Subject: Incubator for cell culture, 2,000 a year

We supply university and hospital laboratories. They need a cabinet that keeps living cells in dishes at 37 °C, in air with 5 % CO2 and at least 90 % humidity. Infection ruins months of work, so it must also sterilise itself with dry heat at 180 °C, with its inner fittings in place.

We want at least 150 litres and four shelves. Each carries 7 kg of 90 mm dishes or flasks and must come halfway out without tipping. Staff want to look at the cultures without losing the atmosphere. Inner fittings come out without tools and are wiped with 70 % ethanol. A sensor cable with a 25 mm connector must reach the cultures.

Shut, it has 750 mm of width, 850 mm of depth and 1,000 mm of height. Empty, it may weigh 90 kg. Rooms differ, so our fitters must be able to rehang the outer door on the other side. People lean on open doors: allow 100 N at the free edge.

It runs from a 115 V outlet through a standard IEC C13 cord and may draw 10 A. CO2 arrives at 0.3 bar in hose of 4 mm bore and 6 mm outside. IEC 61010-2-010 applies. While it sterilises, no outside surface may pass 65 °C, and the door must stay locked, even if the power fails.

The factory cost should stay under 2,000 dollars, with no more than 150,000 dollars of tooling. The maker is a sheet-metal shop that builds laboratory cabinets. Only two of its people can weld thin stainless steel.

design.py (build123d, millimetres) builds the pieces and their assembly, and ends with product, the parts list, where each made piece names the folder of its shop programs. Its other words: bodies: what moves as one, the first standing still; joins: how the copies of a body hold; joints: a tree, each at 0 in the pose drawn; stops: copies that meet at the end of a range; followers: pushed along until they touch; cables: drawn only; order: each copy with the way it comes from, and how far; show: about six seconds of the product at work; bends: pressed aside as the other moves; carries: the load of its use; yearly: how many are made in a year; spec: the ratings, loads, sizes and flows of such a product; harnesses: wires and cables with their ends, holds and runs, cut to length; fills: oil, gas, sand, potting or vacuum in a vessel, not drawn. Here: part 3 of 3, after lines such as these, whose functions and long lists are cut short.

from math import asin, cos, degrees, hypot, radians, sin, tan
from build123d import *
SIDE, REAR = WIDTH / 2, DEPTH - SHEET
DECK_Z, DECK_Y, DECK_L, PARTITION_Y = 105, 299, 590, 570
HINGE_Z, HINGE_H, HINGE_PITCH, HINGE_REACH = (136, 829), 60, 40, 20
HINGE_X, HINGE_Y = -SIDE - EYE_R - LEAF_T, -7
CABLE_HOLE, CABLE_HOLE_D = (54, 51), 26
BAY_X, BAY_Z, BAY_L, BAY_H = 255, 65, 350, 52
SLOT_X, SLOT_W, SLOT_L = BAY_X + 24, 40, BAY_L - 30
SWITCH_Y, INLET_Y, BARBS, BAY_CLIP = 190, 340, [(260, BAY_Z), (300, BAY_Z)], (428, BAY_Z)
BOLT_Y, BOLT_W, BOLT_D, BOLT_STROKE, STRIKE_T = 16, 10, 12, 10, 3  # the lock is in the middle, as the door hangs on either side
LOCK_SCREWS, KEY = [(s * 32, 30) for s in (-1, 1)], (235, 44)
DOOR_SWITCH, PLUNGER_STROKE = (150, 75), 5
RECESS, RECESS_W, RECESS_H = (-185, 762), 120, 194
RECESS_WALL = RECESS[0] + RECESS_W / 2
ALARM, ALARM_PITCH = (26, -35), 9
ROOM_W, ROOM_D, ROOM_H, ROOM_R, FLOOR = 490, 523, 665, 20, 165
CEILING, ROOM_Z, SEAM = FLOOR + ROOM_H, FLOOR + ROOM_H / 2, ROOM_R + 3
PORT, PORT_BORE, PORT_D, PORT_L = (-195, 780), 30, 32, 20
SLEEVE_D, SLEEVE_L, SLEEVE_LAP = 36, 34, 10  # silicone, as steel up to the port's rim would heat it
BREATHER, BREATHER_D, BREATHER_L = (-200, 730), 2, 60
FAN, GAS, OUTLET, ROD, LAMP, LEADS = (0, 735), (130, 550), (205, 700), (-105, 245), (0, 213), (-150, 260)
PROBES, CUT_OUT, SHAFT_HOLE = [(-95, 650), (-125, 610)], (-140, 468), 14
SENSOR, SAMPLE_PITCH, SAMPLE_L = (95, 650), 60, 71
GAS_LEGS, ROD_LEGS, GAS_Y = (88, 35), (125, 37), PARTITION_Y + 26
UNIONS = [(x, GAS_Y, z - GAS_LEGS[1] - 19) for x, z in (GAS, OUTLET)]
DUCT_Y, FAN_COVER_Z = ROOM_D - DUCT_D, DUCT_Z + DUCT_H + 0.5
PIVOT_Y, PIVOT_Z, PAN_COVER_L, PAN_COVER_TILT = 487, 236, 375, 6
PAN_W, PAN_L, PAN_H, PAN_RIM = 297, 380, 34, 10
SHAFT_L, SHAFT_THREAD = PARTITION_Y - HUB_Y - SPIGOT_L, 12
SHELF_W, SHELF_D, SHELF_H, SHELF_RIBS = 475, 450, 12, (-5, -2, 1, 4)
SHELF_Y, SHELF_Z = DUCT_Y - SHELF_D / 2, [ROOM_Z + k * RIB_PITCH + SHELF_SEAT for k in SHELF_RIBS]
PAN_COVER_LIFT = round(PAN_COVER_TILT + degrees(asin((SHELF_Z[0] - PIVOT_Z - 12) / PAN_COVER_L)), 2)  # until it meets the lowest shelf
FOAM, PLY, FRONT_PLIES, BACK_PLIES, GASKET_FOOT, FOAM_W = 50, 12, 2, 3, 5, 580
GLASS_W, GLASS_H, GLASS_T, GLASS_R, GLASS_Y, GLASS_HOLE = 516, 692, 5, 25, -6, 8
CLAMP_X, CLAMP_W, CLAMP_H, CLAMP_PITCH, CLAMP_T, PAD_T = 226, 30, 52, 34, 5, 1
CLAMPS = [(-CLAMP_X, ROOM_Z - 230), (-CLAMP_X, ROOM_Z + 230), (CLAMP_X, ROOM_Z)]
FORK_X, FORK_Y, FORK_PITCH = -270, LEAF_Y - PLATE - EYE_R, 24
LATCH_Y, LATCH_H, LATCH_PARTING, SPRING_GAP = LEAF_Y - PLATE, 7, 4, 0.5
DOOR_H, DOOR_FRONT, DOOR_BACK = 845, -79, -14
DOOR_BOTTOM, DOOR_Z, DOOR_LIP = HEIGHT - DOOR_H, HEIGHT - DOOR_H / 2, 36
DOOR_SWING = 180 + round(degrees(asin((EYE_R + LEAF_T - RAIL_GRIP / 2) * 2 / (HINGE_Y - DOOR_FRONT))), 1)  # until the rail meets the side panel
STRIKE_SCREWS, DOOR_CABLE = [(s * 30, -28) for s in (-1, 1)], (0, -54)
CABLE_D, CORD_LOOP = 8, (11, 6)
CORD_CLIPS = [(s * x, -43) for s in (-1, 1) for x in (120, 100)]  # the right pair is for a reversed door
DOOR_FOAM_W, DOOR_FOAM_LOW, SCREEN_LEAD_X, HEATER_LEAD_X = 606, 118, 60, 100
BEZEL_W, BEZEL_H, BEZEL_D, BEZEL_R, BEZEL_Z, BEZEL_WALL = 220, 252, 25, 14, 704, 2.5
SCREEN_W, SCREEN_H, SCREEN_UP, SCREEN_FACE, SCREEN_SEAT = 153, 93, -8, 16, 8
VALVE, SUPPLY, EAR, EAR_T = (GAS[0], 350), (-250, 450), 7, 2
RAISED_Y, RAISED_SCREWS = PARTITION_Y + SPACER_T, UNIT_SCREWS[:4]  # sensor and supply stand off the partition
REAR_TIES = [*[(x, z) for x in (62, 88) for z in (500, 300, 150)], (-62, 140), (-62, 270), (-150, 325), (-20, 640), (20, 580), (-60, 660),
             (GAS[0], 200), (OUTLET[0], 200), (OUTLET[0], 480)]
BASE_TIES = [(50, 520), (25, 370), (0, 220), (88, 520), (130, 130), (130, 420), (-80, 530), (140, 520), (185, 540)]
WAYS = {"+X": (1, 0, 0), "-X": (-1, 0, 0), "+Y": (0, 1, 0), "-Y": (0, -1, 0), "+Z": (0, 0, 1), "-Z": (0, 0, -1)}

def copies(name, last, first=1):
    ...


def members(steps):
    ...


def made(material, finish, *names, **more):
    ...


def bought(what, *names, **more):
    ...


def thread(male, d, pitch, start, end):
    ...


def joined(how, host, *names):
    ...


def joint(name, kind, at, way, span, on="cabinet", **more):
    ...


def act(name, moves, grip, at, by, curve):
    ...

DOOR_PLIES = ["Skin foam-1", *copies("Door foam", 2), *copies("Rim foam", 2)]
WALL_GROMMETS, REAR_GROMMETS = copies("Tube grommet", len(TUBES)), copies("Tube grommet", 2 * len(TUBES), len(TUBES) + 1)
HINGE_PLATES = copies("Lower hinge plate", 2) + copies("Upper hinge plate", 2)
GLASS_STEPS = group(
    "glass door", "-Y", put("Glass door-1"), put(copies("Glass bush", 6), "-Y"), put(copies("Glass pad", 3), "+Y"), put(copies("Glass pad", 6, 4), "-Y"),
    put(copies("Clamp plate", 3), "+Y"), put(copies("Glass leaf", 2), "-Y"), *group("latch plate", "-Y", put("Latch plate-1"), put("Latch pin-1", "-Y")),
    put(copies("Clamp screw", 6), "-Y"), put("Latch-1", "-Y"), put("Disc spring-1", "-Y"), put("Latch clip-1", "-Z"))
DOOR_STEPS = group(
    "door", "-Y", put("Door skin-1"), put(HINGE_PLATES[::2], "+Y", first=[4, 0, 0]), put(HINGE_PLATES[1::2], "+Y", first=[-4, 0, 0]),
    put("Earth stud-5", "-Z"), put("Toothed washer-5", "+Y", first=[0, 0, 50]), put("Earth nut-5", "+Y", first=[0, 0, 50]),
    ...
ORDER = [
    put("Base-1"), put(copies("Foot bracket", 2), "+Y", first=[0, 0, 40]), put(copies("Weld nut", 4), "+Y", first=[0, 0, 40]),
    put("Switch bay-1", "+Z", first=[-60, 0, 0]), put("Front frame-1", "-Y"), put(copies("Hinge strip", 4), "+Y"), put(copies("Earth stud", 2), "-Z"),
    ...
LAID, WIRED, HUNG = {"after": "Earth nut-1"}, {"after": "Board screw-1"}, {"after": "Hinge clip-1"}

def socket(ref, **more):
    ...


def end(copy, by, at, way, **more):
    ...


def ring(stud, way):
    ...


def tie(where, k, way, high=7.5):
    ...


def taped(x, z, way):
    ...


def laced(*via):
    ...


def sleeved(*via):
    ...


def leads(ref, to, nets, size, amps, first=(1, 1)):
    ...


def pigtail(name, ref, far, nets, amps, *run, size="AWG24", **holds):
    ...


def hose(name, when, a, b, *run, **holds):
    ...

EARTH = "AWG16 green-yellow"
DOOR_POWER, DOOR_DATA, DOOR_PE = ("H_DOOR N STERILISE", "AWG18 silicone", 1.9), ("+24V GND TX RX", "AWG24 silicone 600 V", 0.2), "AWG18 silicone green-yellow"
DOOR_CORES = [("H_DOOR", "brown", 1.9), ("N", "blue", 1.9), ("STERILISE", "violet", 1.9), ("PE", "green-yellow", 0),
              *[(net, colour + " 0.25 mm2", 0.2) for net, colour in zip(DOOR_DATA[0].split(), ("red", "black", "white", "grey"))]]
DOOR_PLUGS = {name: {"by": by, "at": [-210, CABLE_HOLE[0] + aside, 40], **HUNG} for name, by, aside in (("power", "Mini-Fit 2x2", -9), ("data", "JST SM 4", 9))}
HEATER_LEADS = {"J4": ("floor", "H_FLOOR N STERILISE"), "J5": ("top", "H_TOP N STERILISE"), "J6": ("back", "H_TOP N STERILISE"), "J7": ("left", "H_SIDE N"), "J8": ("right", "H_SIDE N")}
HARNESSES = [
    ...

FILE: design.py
    {"name": "Mains", **LAID,
     "ends": {"J1": socket("J1"), "base": ring(1, "-X"), "link": ring(2, "-X"), "partition": ring(3, "-X") | WIRED,
              "inlet": end("Mains inlet-1", "spade 4.8", [BAY_X - 22, INLET_Y, BAY_Z], "-X", row=WAYS["+Z"], pitch=9),
              "switch": end("Power switch-1", "spade 4.8", [BAY_X - 14, SWITCH_Y, BAY_Z], "-X", row=WAYS["+Z"], pitch=10)},
     "holds": {"a": tie("Base", 6, "-X"), "b": tie("Base", 7, "+Y"), "c": tie("Rear", 7, "+Z"), "d": tie("Rear", 8, "+Z")},
     "runs": [sleeved("inlet", 150, "a", 270, "b", 175, [-70, 602, 70], "c", 131, "d", 165, "J1"), sleeved("switch", 325, "a"), ["base", 80, "a"], ["link", 65, "b"], ["c", 62, "partition"]],
     "wires": [["L_FUSED", "inlet.1", "switch.1", "AWG16 brown", 8], ["L", "switch.2", "J1.1", "AWG16 brown", 8], ["N", "inlet.3", "J1.2", "AWG16 blue", 8],
               ["PE", "inlet.2", "base.1", EARTH], ["PE", "link.1", "partition.1", EARTH]]},
    {"name": "Heaters", "after": "Chamber screw-1",  # taped on while the chamber's back is bare
     "ends": {**{ref: socket(ref, fitted_in_place=True) for ref in ["J2", *HEATER_LEADS]}, "partition": ring(4, "+X") | WIRED, "chamber": ring(7, "-Z"),
              "floor": end("End heater-1", "lead", [0, 450, FLOOR - 4.5], "+Y"), "top": end("End heater-2", "lead", [0, 450, CEILING + 4.5], "+Y"),
              "left": end("Side heater-1", "lead", [-ROOM_W / 2 - 4.5, 456, ROOM_Z], "+Y"), "right": end("Side heater-2", "lead", [ROOM_W / 2 + 4.5, 456, ROOM_Z], "+Y"),
              "back": end("Back heater-1", "lead", [0, ROOM_D + 4.5, 340], "-Z"), "cut-out": end("Overheat cut-out-1", "lead", [CUT_OUT[0], CUT_OUT[1] + 13, CEILING + 4], "+Y")},
     "holds": {"a": taped(-140, 760, "-Z"), "b": taped(-218, 660, "-Z"), "c": taped(-218, 310, "-Z"), "d": taped(218, 310, "-Z"), "e": taped(60, 285, "-X"),
               "f": taped(-70, 300, "-X"), "g": taped(-200, 205, "+Z"), "h": taped(-218, 530, "-Z"),
               "y": {"at": [LEADS[0], 556, LEADS[1]], "along": WAYS["+Y"]}, "t": tie("Rear", 9, "+Z", 9.5)},
     "runs": [["top", 235, [-100, 505, 837], [-135, 530, 812], "a", 140, "b", 132, "h"], laced("h", 224, "c"), ["c", 100, "y"],
              ["left", 274, [-251, 515, 497], [-236, 529, 490], "c"], ["chamber", 175, "c"],
              ["right", 274, [251, 515, 497], [236, 529, 490], "d", 185, "e", 135, "f", 105, "y"], ["back", 95, "f"], ["cut-out", 115, [-140, 522, 829], "a"], ["t", 85, "partition"],
              ["floor", 305, [-30, 470, 160], [-185, 475, 160], [-200, 522, 162], "g", 90, "y"], laced("y", 110, [LEADS[0], 590, LEADS[1]], "t"),
              *[["t", length, ref] for ref, length in zip(["J2", *HEATER_LEADS], (90, 150, 125, 110, 100, 90))]],
     "wires": [*leads("J2", "cut-out", "L_HEAT L_LIMIT", "AWG18 PTFE", 7.7), *[w for ref, lead in HEATER_LEADS.items() for w in leads(ref, *lead, "AWG22 PTFE", 1.8)],
               ["PE", "partition.1", "chamber.1", "AWG18 PTFE green-yellow"]]},
    {"name": "Controls", **LAID,
     "ends": {**{ref: socket(ref) for ref in ("J11", "J14")},
              "lock": end("Lock-1", "lead", [0, 66, 40], "+Y"), "switch": end("Door switch-1", "lead", [DOOR_SWITCH[0], 28, DOOR_SWITCH[1]], "+Y"),
              "lamp": end("Lamp holder-1", "lead", [20, 586, LAMP[1] + 25], "+Z", **WIRED), "valve": end("Gas valve-1", "lead", [VALVE[0] - 13, 618, VALVE[1]], "-X", **WIRED)},
     "holds": {"a": tie("Rear", 4, "-Z"), "b": tie("Rear", 5, "-Z"), "c": tie("Rear", 6, "-Z"), "d": tie("Base", 4, "-Y"), "e": tie("Base", 5, "-Y")},
     "runs": [["J11", 140, "a"], ["J14", 170, "a"], laced("a", 210, "b", 155, "c", 190, [88, 602, 70], "d", 405, "e"),
              ["e", 165, "lock"], ["e", 120, "switch"], ["b", 90, "valve"], ["b", 105, "lamp"]],
     "wires": [*leads("J11", "lock", "+24V LOCK SHUT LOCKED", "AWG24", 0.2), *leads("J11", "switch", "+24V SHUT", "AWG24", 0.35, (5, 1)),
               *leads("J14", "lamp", "SHUT LAMP", "AWG24", 0.2), *leads("J14", "valve", "SHUT VALVE", "AWG24", 0.1, (3, 1))]},
    {"name": "Door feed", **LAID,  # its plugs can be drawn out through the cable hole on either side
     "ends": {"J3": socket("J3"), "J10": socket("J10"), "partition": ring(3, "+X") | WIRED,
              **{name: {**plug, "out": WAYS["+X"], "mates": "Door." + name} for name, plug in DOOR_PLUGS.items()}},
     "holds": {**{name: tie("Rear", k, "-Z") for k, name in enumerate("abc", 1)}, **{name: tie("Base", k, "-Y", 8.5) for k, name in enumerate("def", 1)},
               "y": {"at": [-150, CABLE_HOLE[0], 36], "along": WAYS["-X"]}},
     "runs": [sleeved("J10", 85, "a", 210, "b", 155, "c", 190, [62, 602, 70], "d", 155, "e", 155, "f", 340, [-40, 170, 33], [-140, 160, 33], [-90, 85, 33], "y"),
              ["J3", 155, "b"], ["partition", 62, "c"], sleeved("y", 52, "power"), sleeved("y", 52, "data")],
     "wires": [*leads("J10", "data", *DOOR_DATA), *leads("J3", "power", *DOOR_POWER), ["PE", "partition.1", "power.4", DOOR_PE]]},
    {"name": "Door", "after": "Skin foam-1",  # outside the housings it is one sheathed cable, clamped at both ends
     "ends": {**{name: {**plug, "out": WAYS["-X"], "mates": "Door feed." + name} for name, plug in DOOR_PLUGS.items()}, "door": ring(5, "-X"), "liner": ring(6, "-X"),
              "near": {"by": "strip", "at": [-275, *CABLE_HOLE], "along": WAYS["-X"], **HUNG},
              "far": {"by": "strip", "at": [38, DOOR_CABLE[1], 84], "along": [0.85, 0, 0.5], "body": "door"},
              "screen": end("Touchscreen-1", "JST XH 4", [0, DOOR_FRONT - 5, BEZEL_Z], "+Y", row=WAYS["+X"]),
              "heater": end("Door heater-1", "lead", [HEATER_LEAD_X, -42.5, ROOM_Z - 300], "-Z")},
     "holds": {"f": {"by": "Side grommet-1", "at": [3 - SIDE, *CABLE_HOLE], "along": WAYS["-X"], "after": "Side grommet-1"},
               **{name: {"by": f"Cord clamp-{k}", "at": [x, y + CORD_LOOP[0], DOOR_BOTTOM - CORD_LOOP[1]], "along": WAYS["+X"]} for k, name, (x, y) in zip((1, 2), "gh", CORD_CLIPS)},
               **{name: {"by": "tape", "on": "Door skin-1", "at": [SCREEN_LEAD_X - 3 - 17 * k, DOOR_FRONT + 4, 150 + 165 * k], "along": WAYS["+Z"]} for k, name in enumerate("ijkl")}},
     "runs": [sleeved("power", 58, "near"), sleeved("data", 58, "near"), ["near", 32, "f", 335, [-355, 5, 51], [-305, -45, 53], "g", 20, "h", 151, [*DOOR_CABLE, DOOR_BOTTOM], "far"],
              ["far", 85, "i", 167, "j", 167, "k", 167, "l", 70, "screen"], sleeved("far", 150, [HEATER_LEAD_X, -46, 120], "heater"),
              ["far", 135, "door"], ["door", 110, [105, -32, 90], "liner"]],
     "wires": [*leads("data", "near", *DOOR_DATA, (1, 5)), *leads("power", "near", *DOOR_POWER), *leads("far", "screen", *DOOR_DATA, (5, 1)), *leads("far", "heater", *DOOR_POWER),
               *[["PE", a, b, DOOR_PE] for a, b in (("power.4", "near.4"), ("far.4", "door.1"), ("door.1", "liner.1"))]],
     "cables": [{"kind": "4x0.75 + 4x0.25 flexible cable, 500 V silicone cores in a PU sheath", "d": CABLE_D, "from": "near", "to": "far",
                 "cores": [[net, str(k), str(k), colour, amps] for k, (net, colour, amps) in enumerate(DOOR_CORES, 1)]}]},
    pigtail("Supply in", "J9", end("Power supply-1", "ferrule", [SUPPLY[0] + 12, RAISED_Y + 20, SUPPLY[1] - 48], "-Z", row=WAYS["+X"], pitch=7.5), "L N", 0.5, 90, size="AWG18"),
    pigtail("Supply out", "J19", end("Power supply-1", "ferrule", [SUPPLY[0] + 12, RAISED_Y + 20, SUPPLY[1] + 48], "+Z", row=WAYS["+X"], pitch=7.5), "+24V GND", 1.2, 80, size="AWG22"),
    pigtail("Fan", "J16", end("Fan motor-1", "lead", [-20, 585, FAN[1] - 28], "-Z"), "+24V FAN", 0.13, 170, "a", 70, a=tie("Rear", 10, "+Z", 6.5)),
    pigtail("CO2 sensor", "J15", end("CO2 sensor-1", "lead", [SENSOR[0] - 25, 585, 625], "-X"), "+24V GND CO2", 0.2, 135, "a", 80, a=tie("Rear", 11, "+Z", 6.5)),
    *[pigtail(net.title(), ref, end(f"Thermistor probe-{k}", "lead", [x, PARTITION_Y + 12, z], "+Y"), net + " GND", 0.01, length)
      for k, (net, ref, length, (x, z)) in enumerate(zip(("PROBE", "LIMIT"), ("J17", "J21"), (185, 150), PROBES), 1)],

    pigtail("Alarm", "J18", end("Alarm terminals-1", "solder", [RECESS_WALL + 8, PARTITION_Y + ALARM[0], RECESS[1] + ALARM[1]], "+X", row=WAYS["+Z"], pitch=ALARM_PITCH),
            "ALARM_NC ALARM_COM ALARM_NO", 2, 205, "a", 105, size="AWG22", a=tie("Rear", 12, "+Z", 6.5)),
    hose("Gas feed", LAID, end("Gas inlet-1", "fitting", [BAY_X - 22, *BARBS[0]], "-X"), end("Gas filter-1", "fitting", [VALVE[0], GAS_Y, VALVE[1] - 50], "-Z"),
         320, [150, 400, 80], "c", 250, [135, 610, 70], "d", 105, c=tie("Base", 8, "+Y", 8), d=tie("Rear", 13, "+Z", 8)),
    hose("Gas injection", WIRED, end("Gas valve-1", "fitting", [VALVE[0], GAS_Y, VALVE[1] + 32], "+Z"), end("Tube union-1", "fitting", UNIONS[0], "-Z"), 116),
    hose("Sample air", LAID, end("Sample outlet-1", "fitting", [BAY_X - 22, *BARBS[1]], "-X"), end("Tube union-2", "fitting", UNIONS[1], "-Z"),
         275, [185, 400, 80], "c", 235, [195, 610, 70], "d", 282, "e", 170, c=tie("Base", 9, "+Y", 8), d=tie("Rear", 14, "+Z", 8), e=tie("Rear", 15, "+Z", 8)),
    {"name": "USB", "after": "Screen screw-1",
     "ends": {"screen": end("Touchscreen-1", "JST XH 4", [0, DOOR_FRONT - 9, BEZEL_Z + SCREEN_UP - 52], "-Z", row=WAYS["+X"]),
              "socket": end("USB socket-1", "lead", [0, DOOR_FRONT - 5, BEZEL_Z - BEZEL_H / 2 + 22], "+Z")},
     "runs": [["screen", 43, "socket"]], "wires": leads("screen", "socket", "+5V D- D+ GND", "AWG26", 0.3)}]

WHITE, STEEL = "#ececec paint", "stainless steel"
OPEN = {"door": 120, "latch": 90, "glass": 105}
product = {
    "name": "CO2 cell culture incubator 165 L",
    "yearly": 2000,
    "pieces": {
        **made("steel DC01", WHITE, "Base", "Foot bracket", "Switch bay", "Front frame", "Left panel", "Right panel", "Top panel", "Switch cover", "Door skin",
               "Hinge strip"),
        **made("steel DC01", WHITE, "Lower hinge plate", "Upper hinge plate", folder="lower_hinge_plate"),
        **made("galvanised steel DX51D", "zinc steel", "Deck", "Partition", "Rear cover", "Wall hook", "Terminal wall", "Port wall", "Blanking plate"),
        **made("stainless steel 304", STEEL, "Chamber wrap", "Chamber side", "Front angle", "Rear channel", "Port tube", "Hanger pin", "Duct", "Pivot pin", "Fan cover",
               "Pan cover", "Water pan", "Shelf", "Impeller", "Sample tube", "Gas tube", "Clamp plate", "Glass leaf", "Hinge fork", "Latch plate",
               "Latch pin", "Keeper", "Strike", "Hinge leaf", "Hinge pin", "Door liner", "Fan hub", "Lamp cover"),
        **made("aluminium 6063-T6", "#c9ccd4 aluminium", "Rail"),
        **made("aluminium 6061-T4", "aluminium", "Dew rod"),
        **made("foam", "light grey foam", "Slab foam", "Side foam", "Front foam", "Back foam", "Skin foam", "Door foam", "Rim foam"),  # melamine foam of 9 kg/m3
        **made("foam", "black foam", "Screen gasket"),
        **made("silicone", "white rubber", "Mouth gasket", "Port plug", "Glass pad"),
        **made("silicone", "#454045 rubber", "Upright seal", "Cross seal"),
        **made("rubber FKM", "black rubber", "Shaft seal"),
        **made("PPS-GF40", "black plastic", "Port bush", "Latch", "Spacer"),
        **made("ABS V0", "#b8babc paint", "Bezel"),
        **made("FR4", "green", "Control board"),
        **bought(f"toughened glass pane {GLASS_W} x {GLASS_H} x {GLASS_T}, EN 12150, edged and drilled before toughening", "Glass door", material="soda-lime glass", finish="clear", grams=4450),
        **bought("ISO7045 M4x6", "Deck screw", "Partition screw", "Cover screw", "Recess screw", "Unit screw", "Lock screw", "Frame screw", "Liner screw",
                 "Rail screw", "Strike screw", "Cord screw", finish=STEEL),
        **bought("ISO7045 M4x12", "Chamber screw", "Spacer screw", finish=STEEL),
        **bought("conical lock washer M4, DIN 6796", "Conical washer", material="stainless spring steel 301", finish=STEEL),  # drawn pressed flat
        **bought("ISO7045 M4x14", "Clamp screw", finish=STEEL),
        **bought("ISO7045 M3x6", "Blanking screw", "Board screw"),
        **bought("ISO7045 M3x10", "Terminal screw"),
        **bought("ISO7045 M5x10", "Rear screw"),
        **bought("ISO7089 M5", "Rear washer"),
        **bought("ISO7380 M5x10", "Panel screw", "Door screw", finish=WHITE),
        **bought("ISO7380 M5x12", "Hinge screw", finish=WHITE),
        **bought("TAPPING 2.9x9.5", "Screen screw", "Bezel screw"),
        **bought("DIN466 M4", "Fan nut", "Shade nut", material="stainless steel 304", finish=STEEL),
        **bought("flanged weld stud M4 x 12", "Shade stud", material="stainless steel 304", finish=STEEL, threads=[thread(True, 4, 0.7, [0, 0, 0.7], [0, 0, 12])]),
        **bought("ISO4035 M10x1", "Inlet nut"),  # with this fine thread it is sold as ISO 8675
        **bought("ISO4035 M10", "Foot lock nut", finish=STEEL),
        **bought("STUD M4x12", "Earth stud"),
        **bought("ISO4032 M4", "Earth nut"),
        **bought("toothed lock washer M4, DIN 6798", "Toothed washer", material="spring steel"),  # drawn pressed flat
        **bought("STANDOFF M3x10", "Standoff"),
        **bought("disc spring 12.5 x 6.2 x 0.35, 120 N at 0.2", "Disc spring", material="stainless spring steel 301", finish=STEEL, flexible=True),
        **bought("DIN6799 4", "Hinge clip", "Latch clip", finish=STEEL),
        **bought("PTFE washer 6.4 x 12 x 1.6", "Thrust washer", material="PTFE", finish="white plastic"),
        **bought("weld nut M10, DIN 929", "Weld nut", material="mild steel S235", threads=[thread(False, 10, 1.5, [0, 0, 0], [0, 0, 8])]),
        **bought("levelling foot 35, M10", "Foot", material="stainless steel 304", finish=STEEL, grams=120, threads=[thread(True, 10, 1.5, [0, 0, 19.5], [0, 0, 52])]),
        **bought("snap-in hole plug 26", "Hole plug", material="PA6", finish="#d0d0d0 plastic", flexible=True),
        **bought("self-adhesive edge trim for 2 mm sheet, 460 long", "Edge trim", material="rubber EPDM", finish="black rubber"),
        **bought(f"self-adhesive edge trim for 2 mm sheet, {SLOT_W - 1} long", "Slot trim", material="rubber EPDM", finish="black rubber"),
        **bought("snap-in strain relief bush 26, for cable 8", "Side grommet", material="PA6", finish="black plastic"),
        **bought("grommet 18 x 26", "Door grommet", material="rubber EPDM", finish="grey rubber"),
        **bought("silicone end cap 4 x 14", "Outlet cap", material="silicone", finish="white rubber"),
        **bought("silicone grommet 16 x 20", "Grommet", material="silicone", finish="grey rubber"),
        **bought("silicone grommet 6 x 10", "Tube grommet", material="silicone", finish="grey rubber"),
        **bought(f"silicone tube {PORT_D} x {SLEEVE_D}, {SLEEVE_L} long", "Port sleeve", material="silicone", finish="white rubber"),
        **bought(f"PTFE tube 4 x 6, {BREATHER_L} long", "Breather tube", material="PTFE", finish="white plastic"),
        **bought("silicone sleeve 4 x 8 x 5", "Glass bush", material="silicone", finish="white rubber"),
        **bought("flexible magnet strip 12 x 3 x 797", "Upright magnet", finish="black rubber", grams=100),
        **bought("flexible magnet strip 12 x 3 x 610", "Cross magnet", finish="black rubber", grams=75),
        **bought("foil heater 115 V 50 W with 150 W sterilising winding, 200 C thermostat and thermal fuse", "End heater", finish="aluminium", grams=160),
        **bought("foil heater 115 V 30 W with 80 W sterilising winding, 200 C thermostat and thermal fuse", "Back heater", finish="aluminium", grams=70),
        **bought("foil heater 115 V 70 W with 150 W sterilising winding, 200 C thermostat and thermal fuse", "Door heater", finish="aluminium", grams=240),
        **bought("foil strip heater 115 V 75 W", "Side heater", finish="aluminium", grams=200),
        **bought("bimetal thermal cut-out 210 C 250 V 10 A", "Overheat cut-out", material="ceramic steatite", finish="white", grams=8),
        **bought("brushless fan motor 24 V 3 W, 1500 rpm", "Fan motor", finish="zinc steel", grams=260),
        **bought("brushless fan motor 24 V 3 W, 1500 rpm", "Motor shaft", material="stainless steel 304", finish=STEEL, grams=25,
                 threads=[thread(True, 4, 0.7, [0, 0, SHAFT_L], [0, 0, SHAFT_L + SHAFT_THREAD])]),
        **bought("dual-wavelength infrared CO2 sensor 0-20 %, its cell kept at 45 C, 24 V 5 W", "CO2 sensor", finish="aluminium", grams=180),
        **bought("thermistor probe 100k, 6 x 85, to 250 C", "Thermistor probe", material="stainless steel 304", finish=STEEL, grams=12),
        **bought("solenoid valve 24 V 2 W, normally closed", "Gas valve", finish="black plastic", grams=130, threads=[thread(False, 10, 1, [0, -20, 26], [0, -10, 26])]),
        **bought("gas filter capsule 0.3 um", "Gas filter", material="PP", finish="white plastic", grams=15, threads=[thread(True, 10, 1, [0, 0, 0], [0, 0, -8])]),
        **bought("bulkhead hose barb 4 mm", "Gas inlet", "Sample outlet", material="stainless steel 316", finish=STEEL, threads=[thread(True, 10, 1, [0, 0, 0], [0, 0, -10])]),
        **bought("push-in straight union 6", "Tube union", material="stainless steel 316", finish=STEEL, grams=18),
        **bought("UV lamp 4 W, single-ended 16 x 135, ozone-free", "UV lamp", material="quartz glass", finish="clear", grams=20),
        **bought("UV lamp holder with 24 V ballast", "Lamp holder", finish="white plastic", grams=90),
        **bought("enclosed power supply 115 V to 24 V 45 W, class II", "Power supply", finish="black plastic", grams=260),
        **bought("IEC C14 inlet with fuse 10 A, snap-in", "Mains inlet", material="PA6 V0", finish="black plastic", grams=20),
        **bought("P-clip cable clamp 8", "Cord clamp", material="PA6", finish="black plastic"),
        **bought("snap-in rocker switch 250 V 10 A", "Power switch", material="PA6 V0", finish="black plastic", grams=6),
        **bought("solenoid latch lock 24 V 5 W, continuous duty, locked by its spring, with bolt contact and cable release", "Lock", "Lock bolt", finish="zinc steel"),
        **bought("key cylinder M16x1 with release cable", "Key cylinder", material="zinc", finish="chrome", grams=45, threads=[thread(True, 16, 1, [0, 0, 0], [0, 0, -22])]),
        **bought("panel nut M16x1", "Cylinder nut", material="brass C360", threads=[thread(False, 16, 1, [0, 0, 0], [0, 0, 3])]),
        **bought("plunger door switch 30 V 3 A, normally open, snap-in", "Door switch", "Switch plunger", material="PA6", finish="white plastic"),
        **bought("feed-through terminal block, 3 poles, 30 V 2 A", "Alarm terminals", finish="black plastic", grams=15),
        **bought("7 inch resistive WVGA touchscreen module, 24 V 4 W", "Touchscreen", finish="#1c2444 plastic", grams=280),
        **bought("self-adhesive cable tie mount 19 x 19", "Rear tie mount", "Base tie mount", material="PA6", finish="white plastic"),
        **bought("USB-A panel socket", "USB socket", material="ABS", finish="black plastic", grams=8),
        **bought("culture dish 90", "Dish", material="PS", finish="clear", grams=9, prop=True)},
    "bodies": {"cabinet": [], "door": members(DOOR_STEPS), "glass": [name for name in members(GLASS_STEPS) if name != "Latch-1"], "latch": ["Latch-1"],
               **{f"shelf {k}": [f"Shelf-{k}"] for k in range(1, 5)}, "dish": ["Dish-1"], "pan cover": ["Pan cover-1"], "pan": ["Water pan-1"], "plug": ["Port plug-1"],
               "fan": ["Motor shaft-1", "Fan hub-1", "Impeller-1", "Fan nut-1"], "bolt": ["Lock bolt-1"], "plunger": ["Switch plunger-1"]},
    "joins": [
        # Spot, projection and stud welds
        *joined("weld", "Base-1", "Front frame-1", "Switch bay-1", *copies("Foot bracket", 2), *copies("Weld nut", 4, 3)),
        *[[f"Weld nut-{k}", f"Foot bracket-{k}", "weld"] for k in (1, 2)],
        *joined("weld", "Partition-1", "Terminal wall-1", "Port wall-1"),
        *joined("weld", "Chamber wrap-1", *copies("Rear channel", 2), *copies("Front angle", 2), *copies("Hanger pin", 4), "Shade stud-1"),
        *joined("weld", "Front frame-1", *copies("Hinge strip", 4)), *joined("weld", "Door skin-1", *HINGE_PLATES),
        *joined("weld", "Duct-1", *copies("Pivot pin", 2)),
        # TIG welds
        *joined("weld", "Chamber wrap-1", "Port tube-1", *copies("Chamber side", 2)),
        ["Fan hub-1", "Impeller-1", "weld"], ["Latch pin-1", "Latch plate-1", "weld"],
        # Foil tape and adhesives
        *joined("glue", "Chamber wrap-1", "Back heater-1", "Overheat cut-out-1", *copies("End heater", 2)),
        *[[f"Side heater-{k}", f"Chamber side-{k}", "glue"] for k in (1, 2)],
        *joined("glue", "Door liner-1", "Door heater-1", *copies("Upright seal", 2), *copies("Cross seal", 2)),
        *[[upright, cross, "glue"] for upright in copies("Upright seal", 2) for cross in copies("Cross seal", 2)],
        *[[a, b, "glue"] for plies in (["Door skin-1", *DOOR_PLIES], ["Slab foam-1", *copies("Front foam", FRONT_PLIES)], copies("Back foam", BACK_PLIES)) for a, b in zip(plies, plies[1:])],
        *[[f"Spacer-{2 * k + n}", host, "glue"] for k, host in enumerate([*copies("Front angle", 2), *copies("Rear channel", 2), "Partition-1", "Partition-1"]) for n in (1, 2)],  # a dab, until screwed
        ["Screen gasket-1", "Bezel-1", "glue"],
        *joined("glue", "Partition-1", "Back foam-1", "Edge trim-1", *copies("Rear tie mount", len(REAR_TIES))),
        *joined("glue", "Base-1", "Slot trim-1", *copies("Base tie mount", len(BASE_TIES))),
        ["Slab foam-1", "Deck-1", "glue"], ["Slab foam-2", "Top panel-1", "glue"], ["Side foam-1", "Left panel-1", "glue"], ["Side foam-2", "Right panel-1", "glue"],
        ["USB socket-1", "Bezel-1", "glue"],  # solvent cement
        ["Port sleeve-1", "Port tube-1", "glue"], ["Port bush-1", "Partition-1", "glue"],  # silicone sealant
        # Pushed in
        *joined("press", "Partition-1", *copies("Earth stud", 4, 3), *copies("Standoff", 6)), *joined("press", "Base-1", *copies("Earth stud", 2)),  # self-clinching
        ["Earth stud-5", "Door skin-1", "press"], ["Earth stud-6", "Door liner-1", "press"], ["Earth stud-7", "Rear channel-1", "press"],  # self-clinching
        *[[name, seat, "press"] for seats in (WALL_GROMMETS, REAR_GROMMETS)
          for name, seat in zip([*copies("Thermistor probe", 2), *copies("Gas tube", 2), "Dew rod-1", "Sample tube-1", "Gas tube-3", "Breather tube-1"], seats)],
        ["Outlet cap-1", "Sample outlet-1", "press"], ["Port sleeve-1", "Port bush-1", "press"],
        ["UV lamp-1", "Lamp holder-1", "press"], *[[f"Gas tube-{k}", f"Tube union-{k}", "press"] for k in (1, 2)],  # spring contacts and a collet grip them
        *joined("snap", "Chamber wrap-1", "Shaft seal-1", "Grommet-1", *WALL_GROMMETS),
        *joined("snap", "Partition-1", "Grommet-2", *REAR_GROMMETS),
        *joined("snap", "Door skin-1", "Grommet-3", "Door grommet-1"),
        *joined("snap", "Switch bay-1", "Mains inlet-1", "Power switch-1"),
        *joined("snap", "Base-1", "Hole plug-1", "Side grommet-1", "Door switch-1"), ["Mouth gasket-1", "Front frame-1", "snap"],
        *joined("rests", "Duct-1", *copies("Hanger pin", 2)), *joined("rests", "Fan cover-1", *copies("Hanger pin", 4, 3))],  # they hang behind the pins' heads
    "joints": [
        joint("door", "hinge", [HINGE_X, HINGE_Y, HINGE_Z[0]], "-Z", [0, DOOR_SWING], holds_by="hand"),  # when shut, its magnet strips hold it to the frame
        joint("glass", "hinge", [FORK_X, FORK_Y, CLAMPS[0][1]], "-Z", [0, 180], after={"door": 180, "latch": 90}, holds_by=["Latch-1", "Keeper-1"]),  # held only when shut; open, it swings freely
        joint("latch", "hinge", [CLAMP_X, LATCH_Y, ROOM_Z], "-Y", [0, 90], "glass", after={"door": 120}, holds_by=["Disc spring-1", "Latch-1"]),
        *[joint(f"shelf {k}", "slide", [0, SHELF_Y, z], "-Y", [0, DUCT_Y], after=OPEN, comes_out=True) for k, z in enumerate(SHELF_Z, 1)],
        joint("dish", "slide", [0, 110, SHELF_Z[2]], "+Z", [0, 40], "shelf 3", after=OPEN, loose=True),
        joint("pan cover", "hinge", [0, PIVOT_Y, PIVOT_Z], "-X", [0, PAN_COVER_LIFT], after=OPEN, holds_by="hand"),
        joint("pan", "slide", [0, ROOM_D - PAN_L / 2, FLOOR], "-Y", [0, ROOM_D], after={**OPEN, "pan cover": 7}, comes_out=True, lifts_off=True, axis=[0, -1, 0.016]),  # it is eased up over the gasket's sill
        joint("plug", "slide", [PORT[0], ROOM_D, PORT[1]], "-Y", [0, 30], after=OPEN, loose=True, holds_by=["Port plug-1", "Port tube-1"]),
        joint("fan", "hinge", [FAN[0], PARTITION_Y, FAN[1]], "+Y", None),
        joint("bolt", "slide", [0, BOLT_Y, KEY[1]], "+Z", [0, BOLT_STROKE], holds_by=["Lock-1", "Lock bolt-1"]),  # drawn powered, its coil holding the bolt back
        joint("plunger", "slide", [DOOR_SWITCH[0], 0, DOOR_SWITCH[1]], "-Y", [0, PLUNGER_STROKE])],
    "bends": [["Mouth gasket-1", "Glass door-1"]],
    "followers": [{"joint": "plunger", "between": ["Switch plunger-1", "Door liner-1"], "toward": 1}],
    "stops": [{"joint": name, "at": at, "between": pair} for name, at, *pair in [
        ("door", 0, "Upright seal-2", "Front frame-1"), ("door", DOOR_SWING, "Rail-1", "Left panel-1"), ("glass", 0, "Glass door-1", "Mouth gasket-1"),
        ("latch", 0, "Latch-1", "Clamp screw-6"), ("latch", 90, "Latch-1", "Clamp screw-5"),
        *[(f"shelf {k}", 0, f"Shelf-{k}", "Duct-1" if k < 4 else "Fan cover-1") for k in range(1, 5)],
        ("pan cover", 0, "Pan cover-1", "Chamber wrap-1"), ("pan cover", PAN_COVER_LIFT, "Pan cover-1", "Shelf-1"), ("pan", 0, "Water pan-1", "Chamber wrap-1")]],
    "cables": [{"d": 4, "finish": "black plastic",  # the key draws the bolt back through it
                "through": [["cabinet", [KEY[0], 22, KEY[1]], WAYS["+Y"]], ["cabinet", [195, 62, KEY[1]], WAYS["-X"]], ["cabinet", [25, 56, KEY[1]], WAYS["-X"]]]}],
    "order": ORDER,
    "harnesses": HARNESSES,
    "show": [{"light": True, "seconds": 0.3}, {"move": {"fan": 1080}, "seconds": 0.7, "steady": True}, {"move": {"door": 120}, "seconds": 1.6},
             {"move": {"latch": 90}, "seconds": 0.6}, {"move": {"glass": 105}, "seconds": 1.3}, {"move": {"shelf 3": 200}, "seconds": 1}, {"move": {"dish": 40}, "seconds": 0.6}],
    "carries": [{"on": [name], "newtons": 70} for name in copies("Shelf", 4)],
    "fills": [{"in": "Water pan-1", "of": "water", "litres": 2}],
    "spec": {
        "size": [640, 770, 905], "volts": 115, "watts": 920, "range_c": [5, 180],
        "grams": 80000,
        "mates": [["Dish-1", "dish 90"]], "meets": ["water", "ethanol"],
        "wetted": ["Water pan-1", "Chamber wrap-1", "Chamber side-1", "Shelf-1", "Duct-1", "Pan cover-1", "Dew rod-1", "Glass door-1", "Mouth gasket-1", "Port plug-1",
                   "Fan cover-1", "Lamp cover-1", "Impeller-1", "Fan hub-1", "Fan nut-1", "Shaft seal-1"],
        "hot": {name: 200 for name in ["Back heater-1", "Door heater-1", *copies("End heater", 2)]} | {name: 190 for name in copies("Side heater", 2)},
        "acts": [
            act("door", "door", "Rail-2", [SIDE + 6, DOOR_FRONT, 600], [*copies("Upright magnet", 2), *copies("Cross magnet", 2)], [[0, 24], [0.3, 10], [1, 2], [5, 0.8], [120, 0.8]]),
            act("turn the latch", "latch", "Latch-1", [CLAMP_X + 22, LATCH_Y - 15, ROOM_Z],
                ["Disc spring-1", ["Latch-1", "Latch plate-1"], ["Latch-1", "Keeper-1"], ["Glass door-1", "Mouth gasket-1"]],
                [[0, 420], [11, 420], [12, 360], [22, 310], [90, 310]]),
            act("swing the glass", "glass", "Latch-1", [CLAMP_X + 22, LATCH_Y - 15, ROOM_Z], [["Glass leaf-1", "Thrust washer-3"]], [[0, 0.3], [5, 0.2], [105, 0.2]]),
            act("drawer", "shelf 3", "Shelf-3", [120, DUCT_Y - SHELF_D, SHELF_Z[2] - 5], [["Shelf-3", "Chamber side-1"], ["Shelf-3", "Chamber side-2"]], [[0, 8], [5, 6], [225, 6]]),
            act("lift", "dish", "Dish-1", [43, 110, SHELF_Z[2] + 8], [], [[0, 0.1], [40, 0.1]]),
            act("raise the pan cover", "pan cover", "Pan cover-1", [35, 115, 192], [], [[0, 4], [7, 4]]),
            act("draw the water pan", "pan", "Water pan-1", [0, ROOM_D - PAN_L + 3, FLOOR + PAN_H], [["Water pan-1", "Chamber wrap-1"]], [[0, 9], [5, 7], [300, 7]]),
            act("pull the port plug", "plug", "Port plug-1", [PORT[0], ROOM_D - 9, PORT[1]], [["Port plug-1", "Port tube-1"]], [[0, 45], [6, 25], [13, 1], [20, 0]])]},
}
